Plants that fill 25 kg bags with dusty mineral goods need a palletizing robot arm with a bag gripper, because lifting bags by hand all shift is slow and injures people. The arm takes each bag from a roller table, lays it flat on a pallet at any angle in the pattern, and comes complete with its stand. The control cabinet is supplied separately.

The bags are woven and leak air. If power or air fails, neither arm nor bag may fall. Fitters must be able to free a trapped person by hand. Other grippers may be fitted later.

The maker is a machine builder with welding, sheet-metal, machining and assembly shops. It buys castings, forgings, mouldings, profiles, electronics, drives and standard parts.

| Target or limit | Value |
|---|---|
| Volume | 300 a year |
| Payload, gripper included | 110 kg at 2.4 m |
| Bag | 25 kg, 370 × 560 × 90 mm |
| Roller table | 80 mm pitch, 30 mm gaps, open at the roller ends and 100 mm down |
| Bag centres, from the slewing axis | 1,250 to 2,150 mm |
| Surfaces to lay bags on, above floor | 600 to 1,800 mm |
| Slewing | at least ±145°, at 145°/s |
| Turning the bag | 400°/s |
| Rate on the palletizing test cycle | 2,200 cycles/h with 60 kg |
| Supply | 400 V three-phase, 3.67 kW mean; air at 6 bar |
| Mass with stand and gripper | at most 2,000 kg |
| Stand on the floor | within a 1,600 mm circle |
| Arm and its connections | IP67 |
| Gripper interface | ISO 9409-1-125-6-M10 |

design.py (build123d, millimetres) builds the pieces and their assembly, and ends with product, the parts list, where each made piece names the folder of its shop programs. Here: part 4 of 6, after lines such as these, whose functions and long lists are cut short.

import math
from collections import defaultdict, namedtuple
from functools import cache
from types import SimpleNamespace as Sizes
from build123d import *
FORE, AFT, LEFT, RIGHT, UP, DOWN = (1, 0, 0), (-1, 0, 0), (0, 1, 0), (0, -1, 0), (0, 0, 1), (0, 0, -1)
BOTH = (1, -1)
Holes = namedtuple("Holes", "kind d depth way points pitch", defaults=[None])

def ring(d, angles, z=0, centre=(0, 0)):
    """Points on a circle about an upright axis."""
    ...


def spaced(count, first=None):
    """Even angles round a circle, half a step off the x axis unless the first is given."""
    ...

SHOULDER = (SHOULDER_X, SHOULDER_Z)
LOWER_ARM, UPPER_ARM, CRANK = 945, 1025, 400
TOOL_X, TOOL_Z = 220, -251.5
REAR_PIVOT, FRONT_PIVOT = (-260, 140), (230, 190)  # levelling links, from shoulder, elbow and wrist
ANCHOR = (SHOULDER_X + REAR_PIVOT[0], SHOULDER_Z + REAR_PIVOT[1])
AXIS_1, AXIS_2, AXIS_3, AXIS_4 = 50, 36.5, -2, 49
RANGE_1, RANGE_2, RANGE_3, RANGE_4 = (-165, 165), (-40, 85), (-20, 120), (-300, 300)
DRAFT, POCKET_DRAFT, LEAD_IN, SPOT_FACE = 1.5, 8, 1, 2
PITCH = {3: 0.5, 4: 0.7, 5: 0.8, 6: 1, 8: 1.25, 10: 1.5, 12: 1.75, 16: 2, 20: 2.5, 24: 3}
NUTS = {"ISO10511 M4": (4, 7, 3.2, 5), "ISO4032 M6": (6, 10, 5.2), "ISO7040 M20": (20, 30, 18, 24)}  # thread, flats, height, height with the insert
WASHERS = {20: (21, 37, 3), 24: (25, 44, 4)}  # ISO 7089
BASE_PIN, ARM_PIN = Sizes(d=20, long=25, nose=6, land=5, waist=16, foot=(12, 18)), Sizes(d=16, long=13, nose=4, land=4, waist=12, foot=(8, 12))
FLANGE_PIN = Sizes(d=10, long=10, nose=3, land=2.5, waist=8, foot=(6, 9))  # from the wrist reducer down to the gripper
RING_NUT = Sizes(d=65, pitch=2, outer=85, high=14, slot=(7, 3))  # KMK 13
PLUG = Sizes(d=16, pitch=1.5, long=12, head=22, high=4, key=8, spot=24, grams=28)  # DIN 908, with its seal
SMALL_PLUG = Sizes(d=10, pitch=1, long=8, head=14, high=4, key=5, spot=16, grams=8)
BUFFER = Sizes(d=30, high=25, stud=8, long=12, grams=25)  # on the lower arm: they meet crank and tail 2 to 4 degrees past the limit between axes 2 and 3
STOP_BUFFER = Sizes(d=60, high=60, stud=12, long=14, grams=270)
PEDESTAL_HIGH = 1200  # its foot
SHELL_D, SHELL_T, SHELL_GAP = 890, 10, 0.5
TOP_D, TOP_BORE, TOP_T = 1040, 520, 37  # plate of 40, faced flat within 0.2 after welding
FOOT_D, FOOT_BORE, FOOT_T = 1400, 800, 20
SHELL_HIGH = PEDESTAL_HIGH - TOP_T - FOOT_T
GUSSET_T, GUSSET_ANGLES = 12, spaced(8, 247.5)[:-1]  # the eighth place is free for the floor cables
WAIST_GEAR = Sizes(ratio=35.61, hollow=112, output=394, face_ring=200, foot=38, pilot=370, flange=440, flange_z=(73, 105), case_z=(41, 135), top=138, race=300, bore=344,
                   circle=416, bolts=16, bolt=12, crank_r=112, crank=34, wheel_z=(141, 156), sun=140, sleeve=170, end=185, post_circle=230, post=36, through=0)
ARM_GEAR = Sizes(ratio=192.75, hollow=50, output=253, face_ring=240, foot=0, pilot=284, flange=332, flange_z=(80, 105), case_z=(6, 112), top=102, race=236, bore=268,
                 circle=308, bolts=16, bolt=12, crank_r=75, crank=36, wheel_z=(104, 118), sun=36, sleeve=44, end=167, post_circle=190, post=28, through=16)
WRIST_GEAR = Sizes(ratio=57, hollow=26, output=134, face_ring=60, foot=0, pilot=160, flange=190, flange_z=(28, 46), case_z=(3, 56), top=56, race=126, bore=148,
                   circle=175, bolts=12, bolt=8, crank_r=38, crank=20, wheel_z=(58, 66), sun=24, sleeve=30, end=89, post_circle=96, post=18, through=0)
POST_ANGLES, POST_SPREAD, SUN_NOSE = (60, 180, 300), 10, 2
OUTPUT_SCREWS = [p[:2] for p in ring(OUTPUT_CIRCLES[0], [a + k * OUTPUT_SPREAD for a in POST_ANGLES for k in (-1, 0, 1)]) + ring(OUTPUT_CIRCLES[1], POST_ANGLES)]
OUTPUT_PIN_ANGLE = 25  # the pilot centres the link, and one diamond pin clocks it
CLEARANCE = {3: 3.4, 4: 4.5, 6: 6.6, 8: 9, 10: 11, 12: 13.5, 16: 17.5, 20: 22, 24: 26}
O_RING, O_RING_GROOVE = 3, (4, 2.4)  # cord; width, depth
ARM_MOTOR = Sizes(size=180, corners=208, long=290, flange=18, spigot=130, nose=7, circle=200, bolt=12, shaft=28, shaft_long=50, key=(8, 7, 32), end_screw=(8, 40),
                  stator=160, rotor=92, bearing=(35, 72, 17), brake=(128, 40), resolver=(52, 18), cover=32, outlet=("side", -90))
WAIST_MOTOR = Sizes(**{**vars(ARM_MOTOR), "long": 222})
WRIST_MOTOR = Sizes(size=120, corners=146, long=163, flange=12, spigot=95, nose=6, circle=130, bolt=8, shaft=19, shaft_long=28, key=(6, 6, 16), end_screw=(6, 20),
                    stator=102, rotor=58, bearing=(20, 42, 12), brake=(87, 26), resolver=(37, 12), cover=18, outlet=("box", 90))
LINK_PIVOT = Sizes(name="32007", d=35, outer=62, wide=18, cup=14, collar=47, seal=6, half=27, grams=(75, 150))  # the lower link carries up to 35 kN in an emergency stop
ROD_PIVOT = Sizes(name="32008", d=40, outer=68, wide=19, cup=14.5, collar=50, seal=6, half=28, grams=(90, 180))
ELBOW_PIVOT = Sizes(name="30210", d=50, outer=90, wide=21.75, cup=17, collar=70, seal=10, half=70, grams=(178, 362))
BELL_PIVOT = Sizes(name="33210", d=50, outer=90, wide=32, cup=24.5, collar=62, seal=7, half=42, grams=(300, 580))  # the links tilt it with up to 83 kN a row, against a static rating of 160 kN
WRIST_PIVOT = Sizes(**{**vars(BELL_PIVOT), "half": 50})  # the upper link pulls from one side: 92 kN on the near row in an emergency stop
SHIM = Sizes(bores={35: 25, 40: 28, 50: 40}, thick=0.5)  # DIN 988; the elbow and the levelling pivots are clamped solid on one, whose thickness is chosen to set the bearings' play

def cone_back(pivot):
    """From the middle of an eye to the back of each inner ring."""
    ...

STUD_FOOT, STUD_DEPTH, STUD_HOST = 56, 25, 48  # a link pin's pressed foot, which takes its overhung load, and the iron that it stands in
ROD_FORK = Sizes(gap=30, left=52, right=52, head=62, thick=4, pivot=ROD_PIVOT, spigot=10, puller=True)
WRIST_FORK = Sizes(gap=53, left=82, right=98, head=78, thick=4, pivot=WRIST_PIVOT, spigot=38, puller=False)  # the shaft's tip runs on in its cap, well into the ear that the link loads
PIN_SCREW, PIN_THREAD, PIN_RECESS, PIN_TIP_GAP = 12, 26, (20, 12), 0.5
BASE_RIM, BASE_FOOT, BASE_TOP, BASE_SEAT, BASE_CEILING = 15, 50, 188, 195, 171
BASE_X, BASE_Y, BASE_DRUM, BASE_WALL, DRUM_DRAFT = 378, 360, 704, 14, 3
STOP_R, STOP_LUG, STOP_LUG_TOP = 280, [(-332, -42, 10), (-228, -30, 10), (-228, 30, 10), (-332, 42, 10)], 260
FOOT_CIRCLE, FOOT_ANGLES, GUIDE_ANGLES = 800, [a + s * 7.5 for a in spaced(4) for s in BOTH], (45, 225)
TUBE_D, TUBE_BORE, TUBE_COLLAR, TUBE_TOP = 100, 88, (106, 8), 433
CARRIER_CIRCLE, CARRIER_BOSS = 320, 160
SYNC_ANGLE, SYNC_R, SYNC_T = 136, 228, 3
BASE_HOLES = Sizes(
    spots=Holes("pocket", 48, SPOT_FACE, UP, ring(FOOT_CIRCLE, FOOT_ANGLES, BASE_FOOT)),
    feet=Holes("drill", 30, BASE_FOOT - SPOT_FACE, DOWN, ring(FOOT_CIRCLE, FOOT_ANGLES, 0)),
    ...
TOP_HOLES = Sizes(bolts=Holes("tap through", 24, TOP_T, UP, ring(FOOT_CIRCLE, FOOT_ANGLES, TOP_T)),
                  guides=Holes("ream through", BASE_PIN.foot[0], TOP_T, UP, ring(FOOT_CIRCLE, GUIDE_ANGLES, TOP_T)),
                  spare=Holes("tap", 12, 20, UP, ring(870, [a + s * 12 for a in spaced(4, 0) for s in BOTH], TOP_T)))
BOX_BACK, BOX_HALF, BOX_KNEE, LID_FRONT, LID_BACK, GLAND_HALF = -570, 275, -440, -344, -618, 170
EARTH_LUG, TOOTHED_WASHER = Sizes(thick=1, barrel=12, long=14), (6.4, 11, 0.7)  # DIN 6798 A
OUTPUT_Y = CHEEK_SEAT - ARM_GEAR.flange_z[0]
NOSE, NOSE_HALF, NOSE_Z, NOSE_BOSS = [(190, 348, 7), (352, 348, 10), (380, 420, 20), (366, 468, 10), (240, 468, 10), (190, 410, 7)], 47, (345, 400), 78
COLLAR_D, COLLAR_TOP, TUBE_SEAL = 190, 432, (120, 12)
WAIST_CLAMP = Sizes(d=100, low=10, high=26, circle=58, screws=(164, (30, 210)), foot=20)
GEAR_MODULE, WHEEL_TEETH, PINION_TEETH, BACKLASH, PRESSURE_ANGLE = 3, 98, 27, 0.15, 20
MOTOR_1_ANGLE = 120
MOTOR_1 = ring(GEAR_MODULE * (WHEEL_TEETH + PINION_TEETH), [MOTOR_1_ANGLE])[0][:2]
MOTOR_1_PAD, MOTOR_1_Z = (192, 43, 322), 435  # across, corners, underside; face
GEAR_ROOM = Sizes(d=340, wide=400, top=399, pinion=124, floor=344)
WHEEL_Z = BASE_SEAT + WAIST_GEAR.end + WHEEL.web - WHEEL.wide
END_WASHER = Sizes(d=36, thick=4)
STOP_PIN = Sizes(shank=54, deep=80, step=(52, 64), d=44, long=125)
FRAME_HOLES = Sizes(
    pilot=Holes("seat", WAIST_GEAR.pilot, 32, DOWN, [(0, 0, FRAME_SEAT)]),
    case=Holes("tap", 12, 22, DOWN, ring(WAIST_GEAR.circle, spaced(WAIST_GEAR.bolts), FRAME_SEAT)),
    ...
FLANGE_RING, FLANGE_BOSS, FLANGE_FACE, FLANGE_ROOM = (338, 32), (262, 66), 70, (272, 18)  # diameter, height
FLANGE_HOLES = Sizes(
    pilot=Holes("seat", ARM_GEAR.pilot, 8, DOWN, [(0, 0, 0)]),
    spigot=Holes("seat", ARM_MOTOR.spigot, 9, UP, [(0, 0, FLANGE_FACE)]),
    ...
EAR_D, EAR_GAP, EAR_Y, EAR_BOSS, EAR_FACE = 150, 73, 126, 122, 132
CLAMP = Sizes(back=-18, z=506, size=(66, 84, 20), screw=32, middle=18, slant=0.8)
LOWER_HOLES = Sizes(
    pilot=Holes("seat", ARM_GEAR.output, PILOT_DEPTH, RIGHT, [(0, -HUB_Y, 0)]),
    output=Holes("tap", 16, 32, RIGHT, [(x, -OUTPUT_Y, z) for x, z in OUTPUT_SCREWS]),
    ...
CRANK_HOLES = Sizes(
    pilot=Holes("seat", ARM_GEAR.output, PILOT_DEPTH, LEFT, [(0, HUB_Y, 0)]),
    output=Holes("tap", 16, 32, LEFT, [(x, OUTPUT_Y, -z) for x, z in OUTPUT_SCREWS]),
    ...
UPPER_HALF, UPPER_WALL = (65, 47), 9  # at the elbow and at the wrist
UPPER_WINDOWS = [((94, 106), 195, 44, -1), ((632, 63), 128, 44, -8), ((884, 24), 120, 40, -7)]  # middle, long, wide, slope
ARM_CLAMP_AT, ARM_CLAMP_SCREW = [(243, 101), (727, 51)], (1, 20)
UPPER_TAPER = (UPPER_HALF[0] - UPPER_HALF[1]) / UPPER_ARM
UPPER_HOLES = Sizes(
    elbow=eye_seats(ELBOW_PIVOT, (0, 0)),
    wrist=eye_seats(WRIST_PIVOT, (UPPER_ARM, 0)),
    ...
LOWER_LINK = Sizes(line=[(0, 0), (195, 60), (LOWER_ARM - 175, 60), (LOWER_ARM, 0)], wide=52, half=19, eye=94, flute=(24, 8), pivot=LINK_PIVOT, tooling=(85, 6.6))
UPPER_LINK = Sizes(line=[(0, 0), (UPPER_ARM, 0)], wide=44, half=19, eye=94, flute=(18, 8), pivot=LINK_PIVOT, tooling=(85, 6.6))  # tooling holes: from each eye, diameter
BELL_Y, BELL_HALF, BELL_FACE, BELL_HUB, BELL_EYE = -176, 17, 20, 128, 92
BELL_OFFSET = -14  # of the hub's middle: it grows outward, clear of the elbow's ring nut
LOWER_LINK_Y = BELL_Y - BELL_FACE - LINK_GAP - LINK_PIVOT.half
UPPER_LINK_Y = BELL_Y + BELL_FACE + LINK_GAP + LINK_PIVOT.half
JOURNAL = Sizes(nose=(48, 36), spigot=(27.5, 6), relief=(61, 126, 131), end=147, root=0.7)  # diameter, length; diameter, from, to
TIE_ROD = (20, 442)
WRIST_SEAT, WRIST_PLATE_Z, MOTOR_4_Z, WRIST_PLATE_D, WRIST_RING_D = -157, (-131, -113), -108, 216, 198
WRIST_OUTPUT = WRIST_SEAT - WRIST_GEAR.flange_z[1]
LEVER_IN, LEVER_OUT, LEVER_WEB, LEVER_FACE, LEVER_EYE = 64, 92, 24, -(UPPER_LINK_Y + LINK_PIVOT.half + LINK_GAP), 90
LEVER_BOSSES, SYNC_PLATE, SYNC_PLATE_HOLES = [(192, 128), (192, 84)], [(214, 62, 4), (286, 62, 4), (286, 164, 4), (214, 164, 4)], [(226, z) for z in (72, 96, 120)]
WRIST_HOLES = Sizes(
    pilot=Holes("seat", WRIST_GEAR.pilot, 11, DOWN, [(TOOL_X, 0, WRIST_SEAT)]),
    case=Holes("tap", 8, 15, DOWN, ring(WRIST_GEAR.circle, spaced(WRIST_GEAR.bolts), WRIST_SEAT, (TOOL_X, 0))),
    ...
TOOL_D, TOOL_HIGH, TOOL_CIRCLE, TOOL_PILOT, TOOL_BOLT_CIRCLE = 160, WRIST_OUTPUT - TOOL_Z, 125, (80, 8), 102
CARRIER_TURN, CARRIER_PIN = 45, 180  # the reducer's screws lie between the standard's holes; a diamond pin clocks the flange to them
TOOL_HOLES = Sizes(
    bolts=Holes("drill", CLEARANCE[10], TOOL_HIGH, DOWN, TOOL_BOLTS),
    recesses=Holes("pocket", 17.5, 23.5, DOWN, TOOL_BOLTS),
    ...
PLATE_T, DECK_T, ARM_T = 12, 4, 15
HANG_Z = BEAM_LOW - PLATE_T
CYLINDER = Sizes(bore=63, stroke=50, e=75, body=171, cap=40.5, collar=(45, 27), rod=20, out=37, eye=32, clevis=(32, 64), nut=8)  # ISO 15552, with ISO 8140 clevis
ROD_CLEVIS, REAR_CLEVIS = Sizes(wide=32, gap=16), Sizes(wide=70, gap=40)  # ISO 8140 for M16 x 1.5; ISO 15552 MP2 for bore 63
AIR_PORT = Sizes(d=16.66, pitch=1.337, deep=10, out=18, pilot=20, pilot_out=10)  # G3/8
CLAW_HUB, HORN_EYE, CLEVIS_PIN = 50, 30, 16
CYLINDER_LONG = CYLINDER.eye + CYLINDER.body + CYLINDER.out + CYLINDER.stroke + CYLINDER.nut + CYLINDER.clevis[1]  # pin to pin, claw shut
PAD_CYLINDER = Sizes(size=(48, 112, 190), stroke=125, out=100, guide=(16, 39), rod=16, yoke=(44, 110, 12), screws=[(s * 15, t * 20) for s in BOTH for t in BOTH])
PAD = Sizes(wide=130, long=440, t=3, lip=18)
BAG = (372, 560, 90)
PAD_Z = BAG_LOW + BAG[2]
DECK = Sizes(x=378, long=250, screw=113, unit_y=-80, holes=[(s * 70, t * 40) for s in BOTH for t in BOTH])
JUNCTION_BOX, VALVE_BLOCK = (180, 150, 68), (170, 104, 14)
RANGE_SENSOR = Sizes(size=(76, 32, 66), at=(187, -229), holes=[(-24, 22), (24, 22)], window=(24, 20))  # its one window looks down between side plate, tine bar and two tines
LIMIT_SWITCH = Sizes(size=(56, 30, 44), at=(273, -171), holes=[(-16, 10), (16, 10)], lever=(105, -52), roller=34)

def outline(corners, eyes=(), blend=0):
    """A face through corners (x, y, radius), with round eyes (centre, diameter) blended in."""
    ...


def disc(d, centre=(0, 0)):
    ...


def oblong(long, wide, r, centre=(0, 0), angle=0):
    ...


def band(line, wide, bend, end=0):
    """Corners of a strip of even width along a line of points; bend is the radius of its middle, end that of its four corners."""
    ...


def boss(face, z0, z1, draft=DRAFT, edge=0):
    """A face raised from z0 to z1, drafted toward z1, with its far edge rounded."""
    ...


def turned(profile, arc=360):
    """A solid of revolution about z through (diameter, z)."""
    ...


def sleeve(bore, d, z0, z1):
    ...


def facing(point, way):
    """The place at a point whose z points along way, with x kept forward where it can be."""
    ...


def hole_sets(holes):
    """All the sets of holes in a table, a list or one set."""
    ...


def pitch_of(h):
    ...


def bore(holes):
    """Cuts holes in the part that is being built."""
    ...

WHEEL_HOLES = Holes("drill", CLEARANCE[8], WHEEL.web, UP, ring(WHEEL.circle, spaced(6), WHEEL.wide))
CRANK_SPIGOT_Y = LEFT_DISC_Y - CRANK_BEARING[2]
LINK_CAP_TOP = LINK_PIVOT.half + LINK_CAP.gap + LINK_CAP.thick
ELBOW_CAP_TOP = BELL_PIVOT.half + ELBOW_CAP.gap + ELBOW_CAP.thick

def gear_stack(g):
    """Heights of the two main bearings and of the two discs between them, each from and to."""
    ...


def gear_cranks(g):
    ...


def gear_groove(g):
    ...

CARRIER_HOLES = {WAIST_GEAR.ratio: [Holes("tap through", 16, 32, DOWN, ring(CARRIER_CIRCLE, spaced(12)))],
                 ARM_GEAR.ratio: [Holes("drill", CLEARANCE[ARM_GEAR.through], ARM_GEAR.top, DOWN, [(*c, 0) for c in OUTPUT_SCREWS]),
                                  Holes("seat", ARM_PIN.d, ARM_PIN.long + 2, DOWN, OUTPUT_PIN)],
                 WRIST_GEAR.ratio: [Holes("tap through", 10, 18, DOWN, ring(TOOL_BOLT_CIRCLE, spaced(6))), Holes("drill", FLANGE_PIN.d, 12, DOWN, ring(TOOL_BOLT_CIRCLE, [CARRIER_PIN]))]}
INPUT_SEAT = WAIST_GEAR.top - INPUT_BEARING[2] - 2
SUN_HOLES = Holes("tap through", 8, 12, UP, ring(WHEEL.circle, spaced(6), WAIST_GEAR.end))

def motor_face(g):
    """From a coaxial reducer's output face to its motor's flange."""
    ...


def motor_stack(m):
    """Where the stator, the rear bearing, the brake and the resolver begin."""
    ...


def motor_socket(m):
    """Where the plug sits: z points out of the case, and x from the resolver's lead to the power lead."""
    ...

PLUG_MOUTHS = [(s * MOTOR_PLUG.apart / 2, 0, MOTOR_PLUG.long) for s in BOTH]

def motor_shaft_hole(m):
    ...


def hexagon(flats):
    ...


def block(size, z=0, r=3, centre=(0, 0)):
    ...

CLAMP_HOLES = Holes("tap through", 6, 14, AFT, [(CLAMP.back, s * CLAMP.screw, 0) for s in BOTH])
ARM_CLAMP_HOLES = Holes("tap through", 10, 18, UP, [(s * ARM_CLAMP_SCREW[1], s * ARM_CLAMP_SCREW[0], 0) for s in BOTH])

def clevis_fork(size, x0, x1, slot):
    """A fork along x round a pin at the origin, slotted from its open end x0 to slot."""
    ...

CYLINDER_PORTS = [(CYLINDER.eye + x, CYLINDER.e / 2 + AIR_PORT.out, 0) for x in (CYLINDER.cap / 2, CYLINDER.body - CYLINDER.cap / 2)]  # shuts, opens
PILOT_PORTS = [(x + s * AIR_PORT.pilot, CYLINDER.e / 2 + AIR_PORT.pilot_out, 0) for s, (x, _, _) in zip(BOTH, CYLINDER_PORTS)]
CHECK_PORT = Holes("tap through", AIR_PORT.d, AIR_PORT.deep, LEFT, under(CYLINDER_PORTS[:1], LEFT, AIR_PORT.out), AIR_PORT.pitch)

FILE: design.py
def make_cylinder_body():
    """Along x from the pin of its rear fork, with a push-in tee in the front port."""
    c, along = CYLINDER, Rot(0, 90, 0)
    front = c.eye + c.body
    with BuildPart() as part:
        add([block((c.e, c.e, c.cap), z, 7).moved(along) for z in (c.eye, front - c.cap)])
        add([block((c.e - 4, c.e - 4, c.body), c.eye, 12).moved(along), sleeve(0, c.collar[0], front, front + c.collar[1]).moved(along)])
        add(clevis_fork(REAR_CLEVIS, -16, c.eye + 6, c.eye - 10))
        add([sleeve(0, c.bore, c.eye + c.cap, front - c.cap).moved(along), sleeve(0, c.rod + 0.1, c.eye + c.cap, front + c.collar[1]).moved(along)], mode=Mode.SUBTRACT)
        add([sleeve(8.4, 16, -AIR_PORT.out, 0).moved(facing(CYLINDER_PORTS[1], LEFT)), sleeve(4.4, 9, 5 - AIR_PORT.pilot, 0).moved(facing(PILOT_PORTS[1], AFT))])
        bore(CHECK_PORT)
    return part.part


def make_check_valve():
    """Screwed into the cylinder, it traps the air that shuts the claw until the other port has pressure"""
    a = AIR_PORT
    with BuildPart() as part:
        add(turned([(8.4, 2 - a.deep), (a.d, 2 - a.deep), (a.d, 0), (26, 0), (26, a.out - 2), (16, a.out), (8.4, a.out)]))
        add(sleeve(4.4, 9, 10 - a.pilot, 0).moved(facing((a.pilot, 0, a.pilot_out), FORE)))
    return part.part


def make_cylinder_rod():
    """Piston, rod, lock nut and clevis, back along x from the clevis pin."""
    c, along = CYLINDER, Rot(0, 90, 0)
    piston = c.eye + c.body - c.cap - CYLINDER_LONG
    with BuildPart() as part:
        add(clevis_fork(ROD_CLEVIS, 19, -c.clevis[1], -c.clevis[0]))
        add(boss(hexagon(24), -c.clevis[1], -c.clevis[1] - c.nut, 0).moved(along))
        add([sleeve(0, c.rod, piston, -c.clevis[1] - c.nut).moved(along), sleeve(0, c.bore - 0.1, piston - c.body + 2 * c.cap + c.stroke, piston).moved(along)])
    return part.part


def make_clevis_pin(fork):
    half, d = fork.wide / 2, CLEVIS_PIN - 0.06
    return turned([(0, half + 3), (d + 5, half + 3), (d + 5, half), (d, half), (d, -half - 0.1), (12, -half - 0.1), (12, -half - 1.45), (d, -half - 1.45), (d, -half - 3), (d - 2, -half - 4), (0, -half - 4)])


def make_e_clip():
    with BuildPart() as part:
        add(sleeve(12, 23.4, 0, 1.3))
        add(block((14, 10.4, 1.3), 0, 0, (7, 0)), mode=Mode.SUBTRACT)
    return part.part


PAD_CYLINDER_HOLES = Holes("tap through", 6, 12, UP, [(*c, 0) for c in PAD_CYLINDER.screws])
PAD_YOKE_HOLES = Holes("tap through", 6, PAD_CYLINDER.yoke[2], DOWN, [(*c, 0) for c in PAD_CYLINDER.screws])
PAD_REACH = HANG_Z - PAD_Z - PAD.t
PAD_PORTS = [(-PAD_CYLINDER.size[0] / 2 - 16, 0, z) for z in (-25, -165)]


def make_pad_cylinder():
    c = PAD_CYLINDER
    long = c.size[2]
    with BuildPart() as part:
        add(block(c.size, -long, 4))
        add([sleeve(8.4, 14, -16, 0).moved(facing(p, AFT)) for p in PAD_PORTS])
        add(sleeve(0, 32, -40 - c.stroke, -20), mode=Mode.SUBTRACT)
        bore([PAD_CYLINDER_HOLES, Holes("drill", c.rod + 0.1, 40, DOWN, [(0, 0, -long)]), Holes("drill", c.guide[0] + 0.1, long - 4, DOWN, [(0, s * c.guide[1], -long) for s in BOTH])])
    return part.part


def make_pad_yoke():
    c = PAD_CYLINDER
    piston = PAD_REACH - 20 - c.out
    with BuildPart() as part:
        add([block(c.yoke), sleeve(0, c.rod, 0, piston), sleeve(0, 31.9, piston - 20, piston)])
        add([boss(disc(c.guide[0], (0, s * c.guide[1])), 0, piston + 14, 0) for s in BOTH])
        bore(PAD_YOKE_HOLES)
    return part.part


UNIT_HOLES = Holes("tap through", 6, 11, DOWN, [(*c, 0) for c in DECK.holes])
JUNCTION_GLANDS = [(-JUNCTION_BOX[0] / 2 - 16, y, 42) for y in range(-60, 61, 20)]


def make_junction_box():
    long, wide, high = JUNCTION_BOX
    with BuildPart() as part:
        add([block((long, wide, high - 14), 0, 6), boss(oblong(long + 2, wide + 2, 7), high - 14, high, 0, 3)])
        add(block((long - 6, wide - 6, high - 17), 14, 4), mode=Mode.SUBTRACT)
        add([sleeve(11, 17, -16, 0).moved(facing(p, AFT)) for p in JUNCTION_GLANDS[:-1]])  # the last place is the tool cable's socket
        bore([UNIT_HOLES, Holes("drill", 11, 20, AFT, JUNCTION_GLANDS), Holes("pocket", 24, 1, RIGHT, [(x, -wide / 2, 30) for x in (-30, 10, 50)])])
    return part.part


def make_junction_plug():
    return turned([(0, -19), (11, -19), (11, -16), (19, -16), (19, -6), (15, 0), (11, 0), (11, -8), (0, -8)])


VALVE_Y = (-34, 0, 34)
VALVE_PORTS = [[(x, y, VALVE_BLOCK[2] + 34) for x in (-28, -6)] for y in VALVE_Y]
VALVE_INLETS = [(-VALVE_BLOCK[0] / 2 - 14, y, 20) for y in (-25, 25)]  # air, signals


def make_valve_block():
    with BuildPart() as part:
        add([block(VALVE_BLOCK), block((30, VALVE_BLOCK[1], 34), 0, 3, (15 - VALVE_BLOCK[0] / 2, 0))])
        add([sleeve(12.5, 18, -14, 0).moved(facing(p, AFT)) for p in VALVE_INLETS])
        bore(UNIT_HOLES)
    return part.part


def make_valve():
    with BuildPart() as part:
        add([block((74, 20, 20), 0, 2, (-14, 0)), block((52, 24, 26), 0, 4, (48, 0))])
        add([sleeve(8.4, 14, 20, 34).moved(Pos(x, 0, 0)) for x, _, _ in VALVE_PORTS[0]])
    return part.part


REGULATOR_LONG, REGULATOR_PORTS, SWITCH_LONG, SLOT_STUD = 104, [(36, 0, 77), (36, 0, 59)], 52, 8
UNION = Sizes(bore=12.2, d=20, long=40, out=25, drop=30, tab=2, screw=8)


def make_hose_union():
    """Its tab goes under one of the wrist reducer's screws."""
    u = UNION
    with BuildPart() as part:
        add([block((u.out + 7, 12, u.tab), -u.tab, 0, ((u.out - 5) / 2, 0)), block((u.tab, 12, u.drop - 8), 8 - u.drop, 0, (u.out, 0))])
        add(sleeve(u.bore, u.d, -u.long / 2, u.long / 2).moved(facing((u.out, 0, -u.drop), LEFT)))
        bore(Holes("drill", CLEARANCE[8], u.tab, UP, [(0, 0, 0)]))
    return part.part


def make_regulator():
    with BuildPart() as part:
        add(turned([(0, -SLOT_STUD), (8, -SLOT_STUD), (8, 0), (66, 0), (70, 4), (70, 18), (60, 28), (34, 28), (34, 48), (46, 50), (46, 86), (30, 92), (14, 92), (14, REGULATOR_LONG),
                    (8.4, REGULATOR_LONG), (8.4, 92), (0, 92)]))
        add([sleeve(12.4, 16, -16, 0).moved(facing(p, FORE)) for p in REGULATOR_PORTS])
    return part.part


def make_pressure_switch():
    with BuildPart() as part:
        add(turned([(0, -SLOT_STUD), (8, -SLOT_STUD), (8, 0), (30, 0), (30, 36), (14, 38), (14, SWITCH_LONG), (8.4, SWITCH_LONG), (8.4, 40), (0, 40)]))
        extrude(hexagon(38), 22)
    return part.part


def sensor_body(unit):
    """In the sensor plate's plane, with its depth along z."""
    wide, deep, high = unit.size
    with BuildPart() as part:
        add(boss(oblong(wide, high, 5), 0, deep, 0, 3))
        bore([Holes("drill", CLEARANCE[4], deep, DOWN, [(*c, 0) for c in unit.holes]), Holes("pocket", 8, deep - SENSOR_GRIP, UP, [(*c, deep) for c in unit.holes])])
    return part.part


SENSOR_GRIP = 26


def make_range_sensor():
    (_, deep, high), (x, d) = RANGE_SENSOR.size, RANGE_SENSOR.window
    with BuildPart() as part:
        add(sensor_body(RANGE_SENSOR))
        bore(Holes("pocket", d, 2, RIGHT, [(x, -high / 2, deep / 2)]))
    return part.part


def make_limit_switch():
    x, z = LIMIT_SWITCH.lever
    with BuildPart() as part:
        add(sensor_body(LIMIT_SWITCH))
        add(boss(outline(band([(0, -14), (20, z + 8), (x, z)], 9, 12)), 12, 18, 0))
        add(boss(disc(LIMIT_SWITCH.roller, (x, z)), 10, 28, 0, 5))
    return part.part


def make_bag():
    with BuildPart() as part:
        Box(*BAG, align=(Align.CENTER, Align.CENTER, Align.MIN))
        fillet(part.edges(), 0.46 * BAG[2])
        add(block((BAG[0] - 30, BAG[1] + 24, 3), BAG[2] / 2 - 1.5))  # the welded ends
    return part.part


def tilt(angle):
    return Rot(0, angle, 0)


def shift(point, y=0):
    return Pos(point[0], y, point[1])


GROUND = Rot(0, 0, 180 - AXIS_1)
AT = {"base": GROUND * Pos(0, 0, PEDESTAL_HIGH)}
AT["frame"] = AT["base"] * Rot(0, 0, AXIS_1)
AT["lower arm"] = AT["frame"] * shift(SHOULDER) * tilt(AXIS_2)
AT["crank"] = AT["frame"] * shift(SHOULDER) * tilt(AXIS_3)
ELBOW = AT["lower arm"] * Pos(0, 0, LOWER_ARM) * tilt(-AXIS_2)
AT["upper arm"] = ELBOW * tilt(AXIS_3)
AT["drive rod"] = AT["crank"] * Pos(-CRANK, 0, 0) * tilt(AXIS_2 - AXIS_3 - 90)
AT["lower link"] = AT["frame"] * shift(ANCHOR, LOWER_LINK_Y) * tilt(AXIS_2 - 90)
AT["bell crank"] = ELBOW * Pos(0, BELL_Y, 0)
AT["upper link"] = ELBOW * shift(FRONT_PIVOT, UPPER_LINK_Y) * tilt(AXIS_3)
AT["wrist"] = AT["upper arm"] * Pos(UPPER_ARM, 0, 0) * tilt(-AXIS_3)
AT["tool"] = AT["wrist"] * Pos(TOOL_X, 0, TOOL_Z) * Rot(0, 0, AXIS_4 + 180)

# ================================================================ the parts list and the order of assembly
PIECES, PLACES, BODIES = {}, defaultdict(list), defaultdict(list, base=[])
JOINS, JOINTS, LOOPS, COUPLES, DRIVES, STOPS = [], [], [], [], [], []
WHITE, GREY, BOX_GREY = "#f1f1ee paint", "#b4b9c1 paint", "#8c9694 paint"
# The iron is EN-GJS-500-7, the A356 is aged to T6, and the 42CrMo4 is bought quenched and tempered.
IRON, STEEL, ALLOY_STEEL, ALUMINIUM, CAST_ALUMINIUM, PROFILE = "ductile iron", "mild steel S235", "alloy steel 42CrMo4", "aluminium 6061-T6", "aluminium A356", "aluminium 6063-T6"
for material, finish, names in [
        (STEEL, GREY, "Pedestal foot, Pedestal top, Pedestal shell, Top gusset, Foot gusset"),
        (IRON, WHITE, "Base, Frame, Motor flange, Lower arm, Crank, Upper arm, Drive rod, Lower link, Bell crank, Wrist housing"),
        (CAST_ALUMINIUM, WHITE, "Upper link"),
        (STEEL, WHITE, "Stop pin"),
        (ALLOY_STEEL, WHITE, "Rod pin, Wrist shaft, Left journal, Right journal"),
        (ALLOY_STEEL, "blackened steel", "Link pin, Tool flange"),
        ("steel C45", WHITE, "Link cap, Rod pin cap, Wrist shaft cap, Elbow cap"),
        ("steel C45", "blackened steel", "Cable tube, End washer"),
        (ALLOY_STEEL, "bright steel", "Centre wheel, Waist pinion"),
        ("steel DC01", BOX_GREY, "Box side, Box floor, Box rim, Box back, Connector panel, Gland plate"),
        ("foam", "black rubber", "Lid gasket, Panel gasket"),
        ("PA6", "black plastic", "Tube bush"),
        ("PA12", "#e9e9e4 plastic", "Elbow liner, Wrist liner"),
        ("steel DC01", "#cfd0cf paint", "Box lid"),
        ("steel DC01", "black paint", "Sync bracket, Sync plate"),
        ("FR4", "green plastic", "Brake board, Measuring board"),
        (ALUMINIUM, "black anodised aluminium", "Adapter, Bearing block"),
        (ALUMINIUM, "anodised aluminium", "Head plate, End plate, Cross plate, Pad bridge, Hanger, Claw arm, Claw drive arm, Cylinder lug, Deck, Sensor plate, Wrist plate, Spacer"),
        (PROFILE, "anodised aluminium", "Beam, Tine bar, Slide bar, Long rail, Cross rail"),
        ("stainless steel 304", "stainless steel", "Claw shaft, Tine, Side plate"),
        ("aluminium 5052-H32", "#c9505a paint", "Top pad"),
        ("steel C45", "bright steel", "Rod spacer, Wrist spacer")]:
    for name in names.split(", "):
        PIECES[name] = {"folder": name.lower().replace(" ", "_"), "material": material, "finish": finish}


def spot(place, point=(0, 0, 0)):
    return [round(v, 4) for v in (place * Pos(*point)).position]


def heading(place, way=UP):
    return [round(v, 7) for v in (place * Pos(*way)).position - place.position]


def fit(piece, body, *places):
    """Enters copies of a piece on a body, and gives their names."""
    names = [f"{piece}-{len(PLACES[piece]) + k + 1}" for k in range(len(places))]
    PLACES[piece] += places
    BODIES[body] += names
    return names


def buy(piece, name, material=None, finish=None, grams=None, threads=None, **more):
    entry = {"bought": name, "material": material, "finish": finish, "grams": grams, "threads": threads, **more}
    PIECES[piece] = {k: v for k, v in entry.items() if v}
    return piece


def thread(d, z0, z1, male=False, pitch=None):
    return [{"male": male, "d": d, "pitch": pitch or PITCH[d], "from": [0, 0, z0], "to": [0, 0, z1]}]


def tapped(holes):
    return [{"male": False, "d": h.d, "pitch": pitch_of(h), "from": list(p), "to": [v - w * h.depth for v, w in zip(p, h.way)]}
            for h in hole_sets(holes) if h.kind.startswith("tap") for p in h.points]


def join(how, copies, others):
    """Joins each copy to one other, or pair by pair."""
    JOINS.extend([a, b, how] for a, b in zip(copies, others * len(copies) if len(others) == 1 else others))


def put(copies, place=GROUND, way=UP, travel=60):
    return {"put": copies, "from": heading(place, way), "travel": travel}


def singly(step):
    return [{**step, "put": [copy]} for copy in step["put"]]


def group(name, steps, place=GROUND, way=UP, travel=60):
    return [{"group": name, "steps": steps}, put(["@" + name], place, way, travel)]


SCREW_NAMES = {"ISO4762": "Cap screw", "ISO7380": "Button screw", "ISO10642": "Countersunk screw", "ISO4017": "Hexagon bolt"}  # classes 12.9, 10.9, 10.9 and 8.8; set with thread locker


def screws(size, body, place, points, way, lift=0, kind="ISO4762", painted=False):
    """The step that drives screws in against way, their heads lift above the points."""
    name = f"{SCREW_NAMES[kind]} {size}"
    piece = buy("White " + name[0].lower() + name[1:] if painted else name, f"{kind} {size}", finish=painted and WHITE)
    return put(fit(piece, body, *[place * facing(p, way) * Pos(0, 0, lift) for p in points]), place, way, int(size.split("x")[1]) + 5)


def hinge(name, on, moves, place, axis=LEFT, point=(0, 0, 0), limits=None, pose=0):
    JOINTS.append({"name": name, "type": "hinge", "on": on, "moves": moves, "at": spot(place, point), "axis": heading(place, axis),
                   **({"range": [v - pose for v in limits]} if limits else {})})


def loop(a, b, place, point):
    LOOPS.append({"between": [a, b], "at": spot(place, point), "axis": heading(place, LEFT)})


def reducer(title, unit, g, place, on_case, on_carrier, on_input, kilograms):
    """Enters a reducer's parts; gives its case, carrier, first crankshaft and input gear, and all its copies but that gear, which comes loose."""
    stack = gear_stack(g)
    part = lambda name, share, finish="bright steel", material="bearing steel 100Cr6", holes=(): buy(f"{title} {name}", unit, material, finish, round(1000 * kilograms * share), tapped(holes))
    case = fit(part("case", 0.25, WHITE, IRON), on_case, place)
    carrier = fit(part("carrier", 0.47, WHITE, IRON, CARRIER_HOLES[g.ratio]), on_carrier, place)
    cranks = fit(part("crankshaft", 0.018 if g.foot else 0.03), on_carrier, *[place * Pos(*p) for p in gear_cranks(g)])
    sun = fit(part("input gear", 0.03, holes=SUN_HOLES) if g.foot else part("input gear", 0.01), on_input, place)
    rest = (fit(part("cycloid disc", 0.065), on_carrier, *[place * Pos(0, 0, z + 0.2) for z, _ in stack[1:3]])
            + fit(part("main bearing", 0.033), on_case, *[place * Pos(0, 0, z) for z, _ in stack[::3]])
            + fit(part("lip seal", 0.0035, "black rubber", "rubber NBR"), on_case, place * Pos(0, 0, g.case_z[0]))
            + fit(part("O ring", 0.0003, "black rubber", "rubber NBR"), on_case, place * Pos(0, 0, gear_groove(g)))
            + fit(part("face O ring", 0.0001, "black rubber", "rubber NBR"), on_carrier, place * Pos(0, 0, O_RING_GROOVE[1] - O_RING / 2)))
    if g.foot:
        seat = place * Pos(0, 0, INPUT_SEAT)
        rest += fit(part("input bearing outer ring", 0.004), on_carrier, seat) + fit(part("input bearing inner ring", 0.002), on_input, seat)
    return Sizes(case=case, carrier=carrier, crank=cranks[0], sun=sun, all=case + carrier + cranks + rest)


def motor(title, unit, m, place, body, turning, kilograms):
    """Enters a motor's parts; gives its stator and rotor, the ends of its two leads, and the steps that fit it."""
    stack = motor_stack(m)
    part = lambda name, share, finish, material, holes=(): buy(f"{title} {name}", unit, material, finish, round(1000 * kilograms * share), tapped(holes))
    up = lambda z: place * Pos(0, 0, z)
    stator = fit(part("stator", 0.42, "copper", "electrical steel and copper"), body, place)
    rotor = fit(part("rotor", 0.2, "bright steel", "steel and magnets", motor_shaft_hole(m)), turning, place)
    rest = (fit(part("case", 0.2, WHITE, "aluminium"), body, place) + fit(part("cover", 0.03, WHITE, "aluminium"), body, up(m.long - m.cover))
            + fit(part("brake", 0.11, "blackened steel", "steel"), body, up(stack.brake)) + fit(part("brake disc", 0.008, "brown plastic", "steel"), turning, up(stack.brake))
            + fit(part("resolver", 0.008, "brass", "electrical steel and copper"), body, up(stack.resolver))
            + fit(part("bearing outer ring", 0.008, "bright steel", "bearing steel 100Cr6"), body, place, up(stack.rear))
            + fit(part("bearing inner ring", 0.004, "bright steel", "bearing steel 100Cr6"), turning, place, up(stack.rear))
            + fit(part("O ring", 0.0002, "black rubber", "rubber NBR"), body, up(-1 - O_RING_GROOVE[0] / 2)))
    hinge(turning, body, turning, place, UP)
    socket = place * motor_socket(m)
    steps = [put(rest + stator + rotor, place, UP, m.shaft_long + 30),
             screws("M12x35" if m.bolt == 12 else "M8x25", body, place, ring(m.circle, spaced(4), m.flange), UP, painted=True),
             put(fit(part("plug", 0.006, WHITE, "aluminium"), body, socket), socket, UP, 15)]
    return Sizes(by=stator + rotor, rotor=rotor, steps=steps, leads=[[body, spot(socket, p), heading(socket, DOWN)] for p in PLUG_MOUTHS])


def geared_motor(servo, m, gear, g, place, turning):
    """The steps that key and screw a reducer's input gear to its motor, and fit the two; place is the reducer's output face."""
    bench = [servo.steps[0], put(gear.sun, place, DOWN), screws("M{}x{}".format(*m.end_screw), turning, place, [(0, 0, g.wheel_z[0] - SUN_NOSE)], DOWN)]
    return [*group(turning.replace("rotor", "motor"), bench, place, UP, motor_face(g) - g.wheel_z[0] + 20), *servo.steps[1:]]


def drive(joint, unit, rated, peak, speed):
    """Torques are the motor's, times the ratio, less a fifth for the gearing; no motor runs over 4000 rpm."""
    DRIVES.append({"joint": joint, "by": unit.by, "rated": rated, "peak": peak, "speed": speed, "brake": True})


def bearing_pair(p, place, eye, on_eye, on_pin, spacer=None):
    """Fills an eye, whose axis is the z of place, from both sides; gives its inner rings and the steps."""
    unit, steps, cones = f"taper roller bearing {p.name}, {p.d} x {p.outer} x {p.wide}", [], []
    for side in (place, place * Rot(180, 0, 0)):
        seat = side * Pos(0, 0, cone_back(p) - p.wide)
        cup = fit(buy(f"Bearing {p.name} outer ring", unit, "bearing steel 100Cr6", "ground steel", p.grams[0]), on_eye, seat)
        cone = fit(buy(f"Bearing {p.name} inner ring", unit, "bearing steel 100Cr6", "ground steel", p.grams[1]), on_pin, seat)
        seal = fit(buy(f"Lip seal {p.collar}", f"rotary shaft seal {p.collar} x {p.outer} x {p.seal}, type A, nbr", "rubber NBR", "black rubber", p.collar // 3), on_eye,
                   side * Pos(0, 0, p.half) * Rot(180, 0, 0))
        join("press", cup + seal, eye)
        if spacer and cones:
            steps.append(put(fit(spacer, on_pin, place), side, UP, 70))
        steps += [put(cup + cone, side, UP, 45), put(seal, side, UP, 20)]
        cones += cone
    return cones, steps


def shim(p, body, place, z, travel):
    piece = buy(f"Shim {p.d}", f"steel shim ring to DIN 988, bore {SHIM.bores[p.d]}, outside {p.d}, {SHIM.thick} thick", "spring steel", "bright steel", 2)
    return put(fit(piece, body, place * Pos(0, 0, z)), place, UP, travel)


def shimmed_cap(piece, p, body, place):
    """The steps that lay a shim on a cap's spigot, and fit the two."""
    cap = fit(piece, body, place)
    ring_on = shim(p, body, place * Rot(180, 0, 0), -cone_back(p), 15)
    return group(cap[0].lower().replace("-", " "), [put(cap), ring_on], place, UP, 20)


def fork_pivot(fork, pin_name, place, host, body):
    """The steps that pin an eye in a fork."""
    pin, cap = fit(pin_name, body, place), fit(pin_name + " cap", body, place * Rot(180, 0, 0))
    join("press", host, pin)
    seat = fork.right + 1 + fork.thick - PIN_RECESS[1]
    long = 5 * round((seat - cone_back(fork.pivot) - fork.spigot + 20) / 5)
    return [put(pin, place, UP, 150), put(cap, place, DOWN, 70), screws(f"M12x{long}", body, place, [(0, 0, -seat)], DOWN)]


def link_with_pivots(piece, link, body, hosts):
    """The steps that fit a levelling link; hosts are (body, casting, side, screw). Its pins are pressed into the castings, it goes onto them with its bearings, and the caps close them."""
    bar = fit(piece, body, AT[body])
    pins, bench, caps = [], [put(bar)], []
    for (x, z), (host, casting, way, screw) in zip((link.line[0], link.line[-1]), hosts):
        place = AT[body] * facing((x, 0, z), way)
        cones, steps = bearing_pair(LINK_PIVOT, place, bar, body, host)
        pin = fit("Link pin", host, place)
        join("press", [*cones, casting], pin)
        bench += steps
        pins.append(put(pin, place, UP, STUD_DEPTH + 5))
        caps.append([*shimmed_cap("Link cap", LINK_PIVOT, host, place), screws(screw, host, place, [(0, 0, LINK_CAP_TOP)], UP, kind="ISO10642", painted=True)])
    return Sizes(pins=pins, bench=bench, caps=caps)


def oil_plug(body, place, holes, k=0, name="Oil plug", plug=PLUG):
    """Fillers are white, drains black."""
    piece = buy(name, f"screw plug DIN908 M{plug.d}x{plug.pitch} with bonded seal, steel, hexagon socket {plug.key}", "steel", WHITE if name == "Oil plug" else "blackened steel", plug.grams,
                thread(plug.d, 0, -plug.long, True, plug.pitch))
    return put(fit(piece, body, place * facing(holes.points[k], holes.way)), place, holes.way, 20)


def locating_pin(pin, diamond, body, place, host):
    """The step that presses a pin in; the x of place points away from what centres the joint."""
    kind = "Diamond" if diamond else "Round"
    name = f"{kind.lower()} locating pin after DIN 6321, head {pin.d} f7 x {pin.long}, foot {pin.foot[0]} n6, hardened and ground"
    copy = fit(buy(f"{kind} pin {pin.d}", name, "tool steel O1", "ground steel"), body, place)
    join("press", copy, host)
    return put(copy, place, UP, pin.foot[1] + 5)


def buffers(name, b, body, holes):
    piece = buy(name, f"polyurethane buffer {b.d} x {b.high}, 95 Shore A, with stud M{b.stud}", "rubber", "#e9e9e4 plastic", b.grams, thread(b.stud, 0, -b.long, True))
    return [put(fit(piece, body, *[AT[body] * facing(p, h.way) for p in h.points]), AT[body], h.way, 20) for h in holes]


# ---------------------------------------------------------------- pedestal: MAG fillet welds
def pedestal():
    upright = lambda z: [GROUND * Rot(0, 0, a) * Pos(SHELL_D / 2, GUSSET_T / 2, z) * Rot(90, 0, 0) for a in GUSSET_ANGLES]
    top_place = GROUND * Pos(0, 0, PEDESTAL_HIGH - TOP_T)
    foot, shell, top = fit("Pedestal foot", "base", GROUND), fit("Pedestal shell", "base", GROUND * Pos(0, 0, FOOT_T)), fit("Pedestal top", "base", top_place)
    low, high = fit("Foot gusset", "base", *upright(FOOT_T)), fit("Top gusset", "base", *upright(PEDESTAL_HIGH - TOP_T))
    join("weld", foot + top + low + high, shell)
    join("weld", low, foot)
    join("weld", high, top)
    guides = [locating_pin(BASE_PIN, diamond, "base", top_place * Pos(*p) * Rot(0, 0, a), top) for p, a, diamond in zip(TOP_HOLES.guides.points, GUIDE_ANGLES, (False, True))]
    return [{"put": foot}, put(shell), put(low, travel=SHELL_HIGH), put(high, travel=250), put(top), *guides]

# ---------------------------------------------------------------- axis 1
def waist():
    base, turret = AT["base"], AT["frame"]
    hinge("axis 1", "base", "frame", base, UP, limits=RANGE_1, pose=AXIS_1)
    hinge("centre wheel", "frame", "centre wheel", turret, UP, (0, 0, WHEEL_Z))
    casting, foot = fit("Frame", "frame", turret), fit("Base", "base", base)
    gear = reducer("Waist reducer", "hollow cycloidal reducer, size 320C, 35.61:1, 3136 N m", WAIST_GEAR, base * Pos(0, 0, BASE_SEAT), "frame", "base", "centre wheel", 80)
    PLACES["Waist reducer case"][0] = turret * Pos(0, 0, BASE_SEAT)
    wheel_place = turret * Rot(0, 0, MOTOR_1_ANGLE)
    PLACES["Waist reducer input gear"][0] = wheel_place * Pos(0, 0, BASE_SEAT)
    wheel, tube = fit("Centre wheel", "centre wheel", wheel_place * Pos(0, 0, WHEEL_Z)), fit("Cable tube", "base", base * Pos(0, 0, BASE_SEAT))
    seal = fit(buy("Lip seal 100", "rotary shaft seal 100 x 120 x 12, type A, nbr", "rubber NBR", "black rubber", 80), "frame", turret * Pos(0, 0, COLLAR_TOP) * Rot(180, 0, 0))
    join("press", tube + seal, foot + casting)
    bushes = fit("Tube bush", "base", base * Pos(0, 0, TUBE_TOP), base * facing((0, 0, CARRIER_BOSS), DOWN))
    join("glue", bushes, tube)
    clamp = fit(buy("Waist clamp", "split cable holder with a rubber star for ten lines", "PA6", "black plastic", 150), "frame", turret * Pos(0, 0, COLLAR_TOP))
    motor_place = turret * Pos(*MOTOR_1, MOTOR_1_Z) * Rot(0, 0, MOTOR_1_ANGLE)
    servo = motor("Waist motor", "AC servo motor 400 V 4.2 kW, 22 N m, 64 N m peak, with resolver, 24 V brake and a keyed, latching plug", WAIST_MOTOR, motor_place, "frame", "rotor 1", 20)
    pinion_place = motor_place * Pos(0, 0, WHEEL_Z - MOTOR_1_Z)
    pinion = fit("Waist pinion", "rotor 1", pinion_place)
    COUPLES.append({"follows": "centre wheel", "drive": "axis 1", "ratio": WAIST_GEAR.ratio, "between": [gear.sun[0], gear.crank], "unit": True})
    COUPLES.append({"follows": "rotor 1", "drive": "centre wheel", "ratio": -WHEEL_TEETH / PINION_TEETH, "between": pinion + wheel})
    drive("axis 1", servo, 2270, 6610, 145)
    unit, seat = "ball bearing 61824, 120 x 150 x 16, sealed", turret * Pos(0, 0, GEAR_ROOM.top)
    rings = (fit(buy("Wheel bearing outer ring", unit, "bearing steel 100Cr6", "ground steel", 350), "frame", seat)
             + fit(buy("Wheel bearing inner ring", unit, "bearing steel 100Cr6", "ground steel", 190), "centre wheel", seat))
    join("press", rings[1:], wheel)
    male = thread(PLUG.d, 0, -PLUG.long, True, PLUG.pitch)
    ends = buy("Hose nipple", "hose nipple M16x1.5 with seal and ferrule, for an oil hose 8 x 14", "brass", "nickel", 55, male), buy("Drain valve", "capped oil drain valve M16x1.5 with hose tail", "brass", WHITE, 55, male)
    drain = [put(fit(piece, "base", base * facing(h.points[0], h.way)), base, h.way, 40) for piece, h in zip(ends, BASE_HOLES.drain)]
    pointer = [put(fit("Sync plate", "base", base * Pos(0, 0, STOP_LUG_TOP))), screws("M6x12", "base", base, BASE_HOLES.pointer.points, UP, SYNC_T, "ISO7380")]
    geared = [put(gear.all + gear.sun), put(wheel), screws("M8x20", "centre wheel", wheel_place * Pos(0, 0, WHEEL_Z), WHEEL_HOLES.points, UP, kind="ISO7380"), put(rings)]
    bench = [put(casting), put(seal), *group("waist reducer", geared, turret, DOWN, 120),
             screws("M12x50", "frame", turret, FRAME_HOLES.case.points, DOWN, WAIST_GEAR.flange_z[1] - WAIST_GEAR.flange_z[0], painted=True),
             put(fit("Stop pin", "frame", turret * Pos(STOP_R, 0, NOSE_Z[0])), way=DOWN, travel=STOP_PIN.deep + 10), screws("M12x35", "frame", turret, FRAME_HOLES.stop_screw.points, UP, painted=True),
             *group("base", [put(foot), put(tube), *pointer], base, DOWN, 260), screws("M16x60", "base", base, BASE_HOLES.carrier.points, DOWN), *drain,
             *earth_lugs(EARTH_AT), screws("M6x10", "base", base, BASE_HOLES.earth.points, DOWN, EARTH_LUG.thick + TOOTHED_WASHER[2]),
             put(bushes[:1]), put(bushes[1:], way=DOWN), put(clamp), screws("M6x35", "frame", turret, FRAME_HOLES.clamp.points, UP, WAIST_CLAMP.high)]
    driver = [servo.steps[0], put(pinion, way=DOWN), put(fit("End washer", "rotor 1", pinion_place * Pos(0, 0, -END_WASHER.thick)), way=DOWN),
              screws("M8x40", "rotor 1", pinion_place, [(0, 0, -END_WASHER.thick)], DOWN)]
    seats = [(x, y, BASE_FOOT - SPOT_FACE) for x, y, _ in BASE_HOLES.spots.points]
    washers = fit(buy("Washer M24", "ISO7089 M24"), "base", *[base * Pos(*p) for p in seats])
    return [*group("waist", bench, travel=80), *singly(put(washers, travel=20)), *singly(screws("M24x90", "base", base, seats, UP, WASHERS[24][2], "ISO4017")),
            *group("motor 1", driver, travel=100), *servo.steps[1:], oil_plug("frame", turret, FRAME_HOLES.filler.thread), oil_plug("frame", turret, FRAME_HOLES.drain.thread, name="Drain plug"),
            *buffers("Stop buffer", STOP_BUFFER, "frame", FRAME_HOLES.buffers)], servo


# ---------------------------------------------------------------- axes 2 and 3
def shoulder_drive(number, link, way, limits, pose):
    joint, turning = f"axis {number}", f"rotor {number}"
    hinge(joint, "frame", link, AT[link], limits=limits, pose=pose)
    outward = facing((0, way[1] * OUTPUT_Y, 0), way)
    still = AT["frame"] * shift(SHOULDER) * outward
    gear = reducer("Arm reducer", "cycloidal reducer, size 500N, 192.75:1, 4900 N m", ARM_GEAR, AT[link] * outward, "frame", link, turning, 57)
    flange_place = still * Pos(0, 0, ARM_GEAR.flange_z[1]) * Rot(0, 0, 180 * (way == LEFT))
    PLACES["Arm reducer case"][-1] = still
    PLACES["Arm reducer input gear"][-1] = flange_place * Pos(0, 0, -ARM_GEAR.flange_z[1])
    servo = motor("Arm motor", "AC servo motor 400 V 5.4 kW, 26 N m, 70 N m peak, with resolver, 24 V brake and a keyed, latching plug", ARM_MOTOR, flange_place * Pos(0, 0, FLANGE_FACE), "frame", turning, 25)
    COUPLES.append({"follows": turning, "drive": joint, "ratio": way[1] * ARM_GEAR.ratio, "between": [gear.sun[0], gear.crank], "unit": True})
    drive(joint, servo, 4000, 10790, {2: 110, 3: 120}[number])
    # The output screws go in from the motor's side, where a straight driver reaches them
    return [put(gear.all, still, UP, 120), screws("M16x130", link, AT[link] * outward, [(*c, ARM_GEAR.top) for c in OUTPUT_SCREWS], UP),
            put(fit("Motor flange", "frame", flange_place), still, UP, 90), screws("M12x65", "frame", flange_place, FLANGE_HOLES.bolts.points, UP, painted=True),
            *[oil_plug("frame", flange_place, FLANGE_HOLES.plugs.thread, k, name) for k, name in enumerate(("Oil plug", "Drain plug"))],
            *geared_motor(servo, ARM_MOTOR, gear, ARM_GEAR, still, turning)], servo


def shoulder():
    place = AT["lower arm"]
    arm, crank = fit("Lower arm", "lower arm", place), fit("Crank", "crank", AT["crank"])
    unit, seat = "sealed ball bearing 61830 C3, 150 x 190 x 20", place * facing((0, CRANK_SPIGOT_Y, 0), LEFT)
    rings = (fit(buy("Crank bearing outer ring", unit, "bearing steel 100Cr6", "ground steel", 750), "lower arm", seat)
             + fit(buy("Crank bearing inner ring", unit, "bearing steel 100Cr6", "ground steel", 400), "crank", seat))
    join("press", rings[1:], crank)
    clamp = fit(buy("Harness clamp", "split clamp block for four cables, with brass inserts M6", "PA6", "grey plastic", 125, tapped(CLAMP_HOLES)), "lower arm", place * Pos(0, 0, CLAMP.z))
    arm_pin, crank_pin = (locating_pin(ARM_PIN, True, body, AT[body] * facing(h.points[0], h.way) * Rot(0, 0, OUTPUT_PIN_ANGLE), host)
                          for body, h, host in (("lower arm", LOWER_HOLES.dowel, arm), ("crank", CRANK_HOLES.dowel, crank)))  # pressed while each casting lies alone on the anvil
    bench = [put(arm), arm_pin, {"put": clamp, "path": [heading(place, (22, 0, 0)), heading(place, (0, 200, 0))]}, screws("M6x50", "lower arm", place, LOWER_HOLES.clamp.points, AFT, painted=True),
             *buffers("Damper", BUFFER, "lower arm", [LOWER_HOLES.buffers, LOWER_HOLES.tail_buffers]), *group("crank", [put(crank), crank_pin, put(rings, place, RIGHT)], place, LEFT, 120)]
    right, servo_2 = shoulder_drive(2, "lower arm", RIGHT, RANGE_2, AXIS_2)
    left, servo_3 = shoulder_drive(3, "crank", LEFT, RANGE_3, AXIS_3)
    return [*group("lower arm", bench, travel=400), *right, *left], servo_2, servo_3


# ---------------------------------------------------------------- elbow and drive rod
ARM_CLAMPS = [AT["upper arm"] * facing((x, UPPER_HALF[0] - UPPER_TAPER * x, z), UPPER_HOLES.screws.way) * Pos(0, 0, -UPPER_WALL) for x, z in ARM_CLAMP_AT]  # x is up, y forward, z into the wall


def harness_fittings(arm):
    """The steps that line the upper arm's cable ways, and bring clamp and guide in flat through its windows."""
    place = AT["upper arm"]
    liners = fit("Elbow liner", "upper arm", place) + fit("Wrist liner", "upper arm", place)
    join("glue", liners, arm)
    steps = [put(liners, place, DOWN, 100)]
    for kind, seat, (x, z), ((u, v), *_) in zip(("clamp", "guide"), ARM_CLAMPS, ARM_CLAMP_AT, UPPER_WINDOWS):
        piece = buy(f"Arm {kind}", f"split {kind} block for four cables, with brass inserts M10", "PA6", "black plastic", 130, tapped(ARM_CLAMP_HOLES))
        steps.append({"put": fit(piece, "upper arm", seat), "turn": {"at": spot(seat), "axis": heading(seat), "angle": 90}, "path": [heading(place, (u - x, 0, v - z)), heading(place, (0, 150, 0))]})
    return [*steps, screws("M10x25", "upper arm", place, UPPER_HOLES.screws.points, UPPER_HOLES.screws.way, kind="ISO7380", painted=True)]


def elbow():
    place = AT["upper arm"]
    hinge("elbow", "lower arm", "upper arm", place)
    hinge("rod pivot", "crank", "drive rod", AT["drive rod"])
    loop("drive rod", "upper arm", place, (-CRANK, 0, 0))
    arm, rod = fit("Upper arm", "upper arm", place), fit("Drive rod", "drive rod", AT["drive rod"])
    cones, filling = bearing_pair(ELBOW_PIVOT, place * facing((0, 0, 0), LEFT), arm, "upper arm", "lower arm")
    _, wrist_filling = bearing_pair(WRIST_PIVOT, place * facing((UPPER_ARM, 0, 0), LEFT), arm, "upper arm", "wrist", "Wrist spacer")
    steps, nuts = group("upper arm", [put(arm), *filling, *wrist_filling, *harness_fittings(arm)], AT["lower arm"], UP, 250), []
    nut = buy("Ring nut", "self-locking slotted nut KMK13, M65x2", "steel", WHITE, 240, thread(RING_NUT.d, 0, RING_NUT.high, pitch=RING_NUT.pitch))
    for piece, way, cone in zip(("Left journal", "Right journal"), (LEFT, RIGHT), cones):
        side = ELBOW * facing((0, 0, 0), way)
        PIECES[piece]["threads"] = thread(RING_NUT.d, JOURNAL.relief[2], JOURNAL.end, True, RING_NUT.pitch)
        journal = fit(piece, "lower arm", side)
        join("press", [cone, "Lower arm-1"], journal)
        if way == RIGHT:
            steps.append(shim(ROD_PIVOT, "lower arm", side, -SHIM.thick / 2, 150))
        steps.append(put(journal, side, UP, 150))
        nuts.append(put(fit(nut, "lower arm", side * Pos(0, 0, EAR_FACE)), side, UP, 100))
    bench, pinning = [put(rod)], []
    for x, host, body in ((0, "Crank-1", "crank"), (LOWER_ARM, "Upper arm-1", "upper arm")):
        eye = AT["drive rod"] * facing((x, 0, 0), LEFT)
        _, filling = bearing_pair(ROD_PIVOT, eye, rod, "drive rod", body, "Rod spacer")
        bench += filling
        pinning += fork_pivot(ROD_FORK, "Rod pin", eye, [host], body)
    return [*steps, *nuts, *group("drive rod", bench, place, AFT, 200), *pinning]


# ---------------------------------------------------------------- wrist and axis 4
def wrist():
    place, tool = AT["wrist"], AT["tool"]
    hinge("wrist pivot", "upper arm", "wrist", place)
    hinge("axis 4", "wrist", "tool", tool, UP, (0, 0, TOOL_HIGH), RANGE_4, AXIS_4)
    housing, output = fit("Wrist housing", "wrist", place), place * Pos(TOOL_X, 0, WRIST_OUTPUT)
    gear = reducer("Wrist reducer", "cycloidal reducer, size 40E, 57:1, 412 N m", WRIST_GEAR, tool * Pos(0, 0, TOOL_HIGH) * Rot(0, 0, CARRIER_TURN), "wrist", "tool", "rotor 4", 9.3)
    PLACES["Wrist reducer case"][0] = PLACES["Wrist reducer input gear"][0] = output
    servo = motor("Wrist motor", "AC servo motor 400 V 1.6 kW, 6 N m, 18 N m peak, with resolver, 24 V brake and a keyed, latching plug", WRIST_MOTOR, place * Pos(TOOL_X, 0, MOTOR_4_Z), "wrist", "rotor 4", 7)
    COUPLES.append({"follows": "rotor 4", "drive": "axis 4", "ratio": WRIST_GEAR.ratio, "between": [gear.sun[0], gear.crank], "unit": True})
    drive("axis 4", servo, 270, 820, 400)
    flange = fit("Tool flange", "tool", tool)
    clocking = locating_pin(FLANGE_PIN, True, "tool", tool * Pos(*TOOL_HOLES.clock.points[0]) * Rot(0, 0, CARRIER_TURN + CARRIER_PIN), flange)
    plugged = [put(flange), clocking, oil_plug("tool", tool, TOOL_HOLES.plug, name="Wrist drain plug", plug=SMALL_PLUG)]
    union = fit(buy("Hose union", "push-in air union 12 mm, with a fixing tab", "brass", "nickel", 55), "wrist", UNION_AT)
    seats = [(x, y, z - UNION.tab * (k == UNION.screw)) for k, (x, y, z) in enumerate(WRIST_HOLES.case.points)]
    bench = [put(housing), put(gear.all, way=DOWN, travel=80), put(union, way=DOWN),
             screws("M8x30", "wrist", place, seats, DOWN, WRIST_GEAR.flange_z[1] - WRIST_GEAR.flange_z[0], painted=True),
             *group("tool flange", plugged, way=DOWN), screws("M10x40", "tool", tool, TOOL_HOLES.bolts.points, DOWN, -TOOL_HOLES.recesses.depth),
             *geared_motor(servo, WRIST_MOTOR, gear, WRIST_GEAR, output, "rotor 4"),
             *[put(fit(buy("Wrist oil plug", "ISO4026 M8x8", finish=WHITE), "wrist", place * facing(h.points[0], h.way) * Pos(0, 0, -1)), place, h.way, 15) for h in WRIST_HOLES.plugs],  # with thread sealant
             put(fit("Wrist plate", "wrist", place * facing((0, DECK_T - LEVER_IN, 0), RIGHT)), place, LEFT),
             screws("M6x20", "wrist", place, [(x, DECK_T - LEVER_IN, z) for x, z in SYNC_PLATE_HOLES], LEFT)]
    return [*group("wrist", bench, place, FORE, 150), *fork_pivot(WRIST_FORK, "Wrist shaft", place * facing((0, 0, 0), LEFT), housing, "wrist")], servo


# ---------------------------------------------------------------- levelling links
def levelling():
    hinge("lower link pivot", "frame", "lower link", AT["lower link"])
    hinge("bell crank pivot", "lower arm", "bell crank", AT["bell crank"])
    hinge("upper link pivot", "bell crank", "upper link", AT["upper link"])
    loop("lower link", "bell crank", AT["lower link"], (LOWER_ARM, 0, 0))
    loop("upper link", "wrist", AT["upper link"], (UPPER_ARM, 0, 0))
    upper = link_with_pivots("Upper link", UPPER_LINK, "upper link", [("bell crank", "Bell crank-1", LEFT, "M12x110"), ("wrist", "Wrist housing-1", RIGHT, "M12x100")])
    lower = link_with_pivots("Lower link", LOWER_LINK, "lower link", [("frame", "Frame-1", RIGHT, "M12x110"), ("bell crank", "Bell crank-1", RIGHT, "M12x110")])
    bell, hub = fit("Bell crank", "bell crank", AT["bell crank"]), AT["bell crank"] * facing((0, BELL_OFFSET, 0), RIGHT)
    cones, filling = bearing_pair(BELL_PIVOT, hub, bell, "bell crank", "lower arm")
    join("press", cones, ["Right journal-1"])
    ends = [ELBOW * facing((0, JOURNAL.end, 0), LEFT), hub * Pos(0, 0, ELBOW_CAP_TOP)]
    rod = fit(buy("Tie rod", "ROD M{}x{}".format(*TIE_ROD), finish=WHITE), "lower arm", ends[0] * Pos(0, 0, WASHERS[20][2] + NUTS["ISO7040 M20"][3] + 1))
    tying = [*shimmed_cap("Elbow cap", BELL_PIVOT, "lower arm", hub), put(rod, ends[0], UP, TIE_ROD[1])]
    for end in ends:
        tying += [put(fit(buy("Washer M20", "ISO7089 M20", finish=WHITE), "lower arm", end), end, UP, 40),
                  put(fit(buy("Nut M20", "ISO7040 M20", finish=WHITE), "lower arm", end * Pos(0, 0, WASHERS[20][2])), end, UP, 40)]
    linked = [put(bell), *filling, upper.pins[0], lower.pins[1], *group("upper link", upper.bench, ELBOW, LEFT), *upper.caps[0]]
    return [lower.pins[0], upper.pins[1], *group("bell crank", linked, ELBOW, RIGHT, 120), *upper.caps[1], *tying, *group("lower link", lower.bench, ELBOW, RIGHT), *lower.caps[0], *lower.caps[1]]


# ---------------------------------------------------------------- connector box
PANEL = AT["base"] * Plane((BOX_BACK, 0, 0), x_dir=LEFT, z_dir=FORE).location  # x is the robot's y, y is up, z points into the box
ENTRY, EARTH_AT = PANEL * Pos(0, 0, -BASE_X - BOX_BACK), AT["base"] * facing(BASE_HOLES.earth.points[0], DOWN)
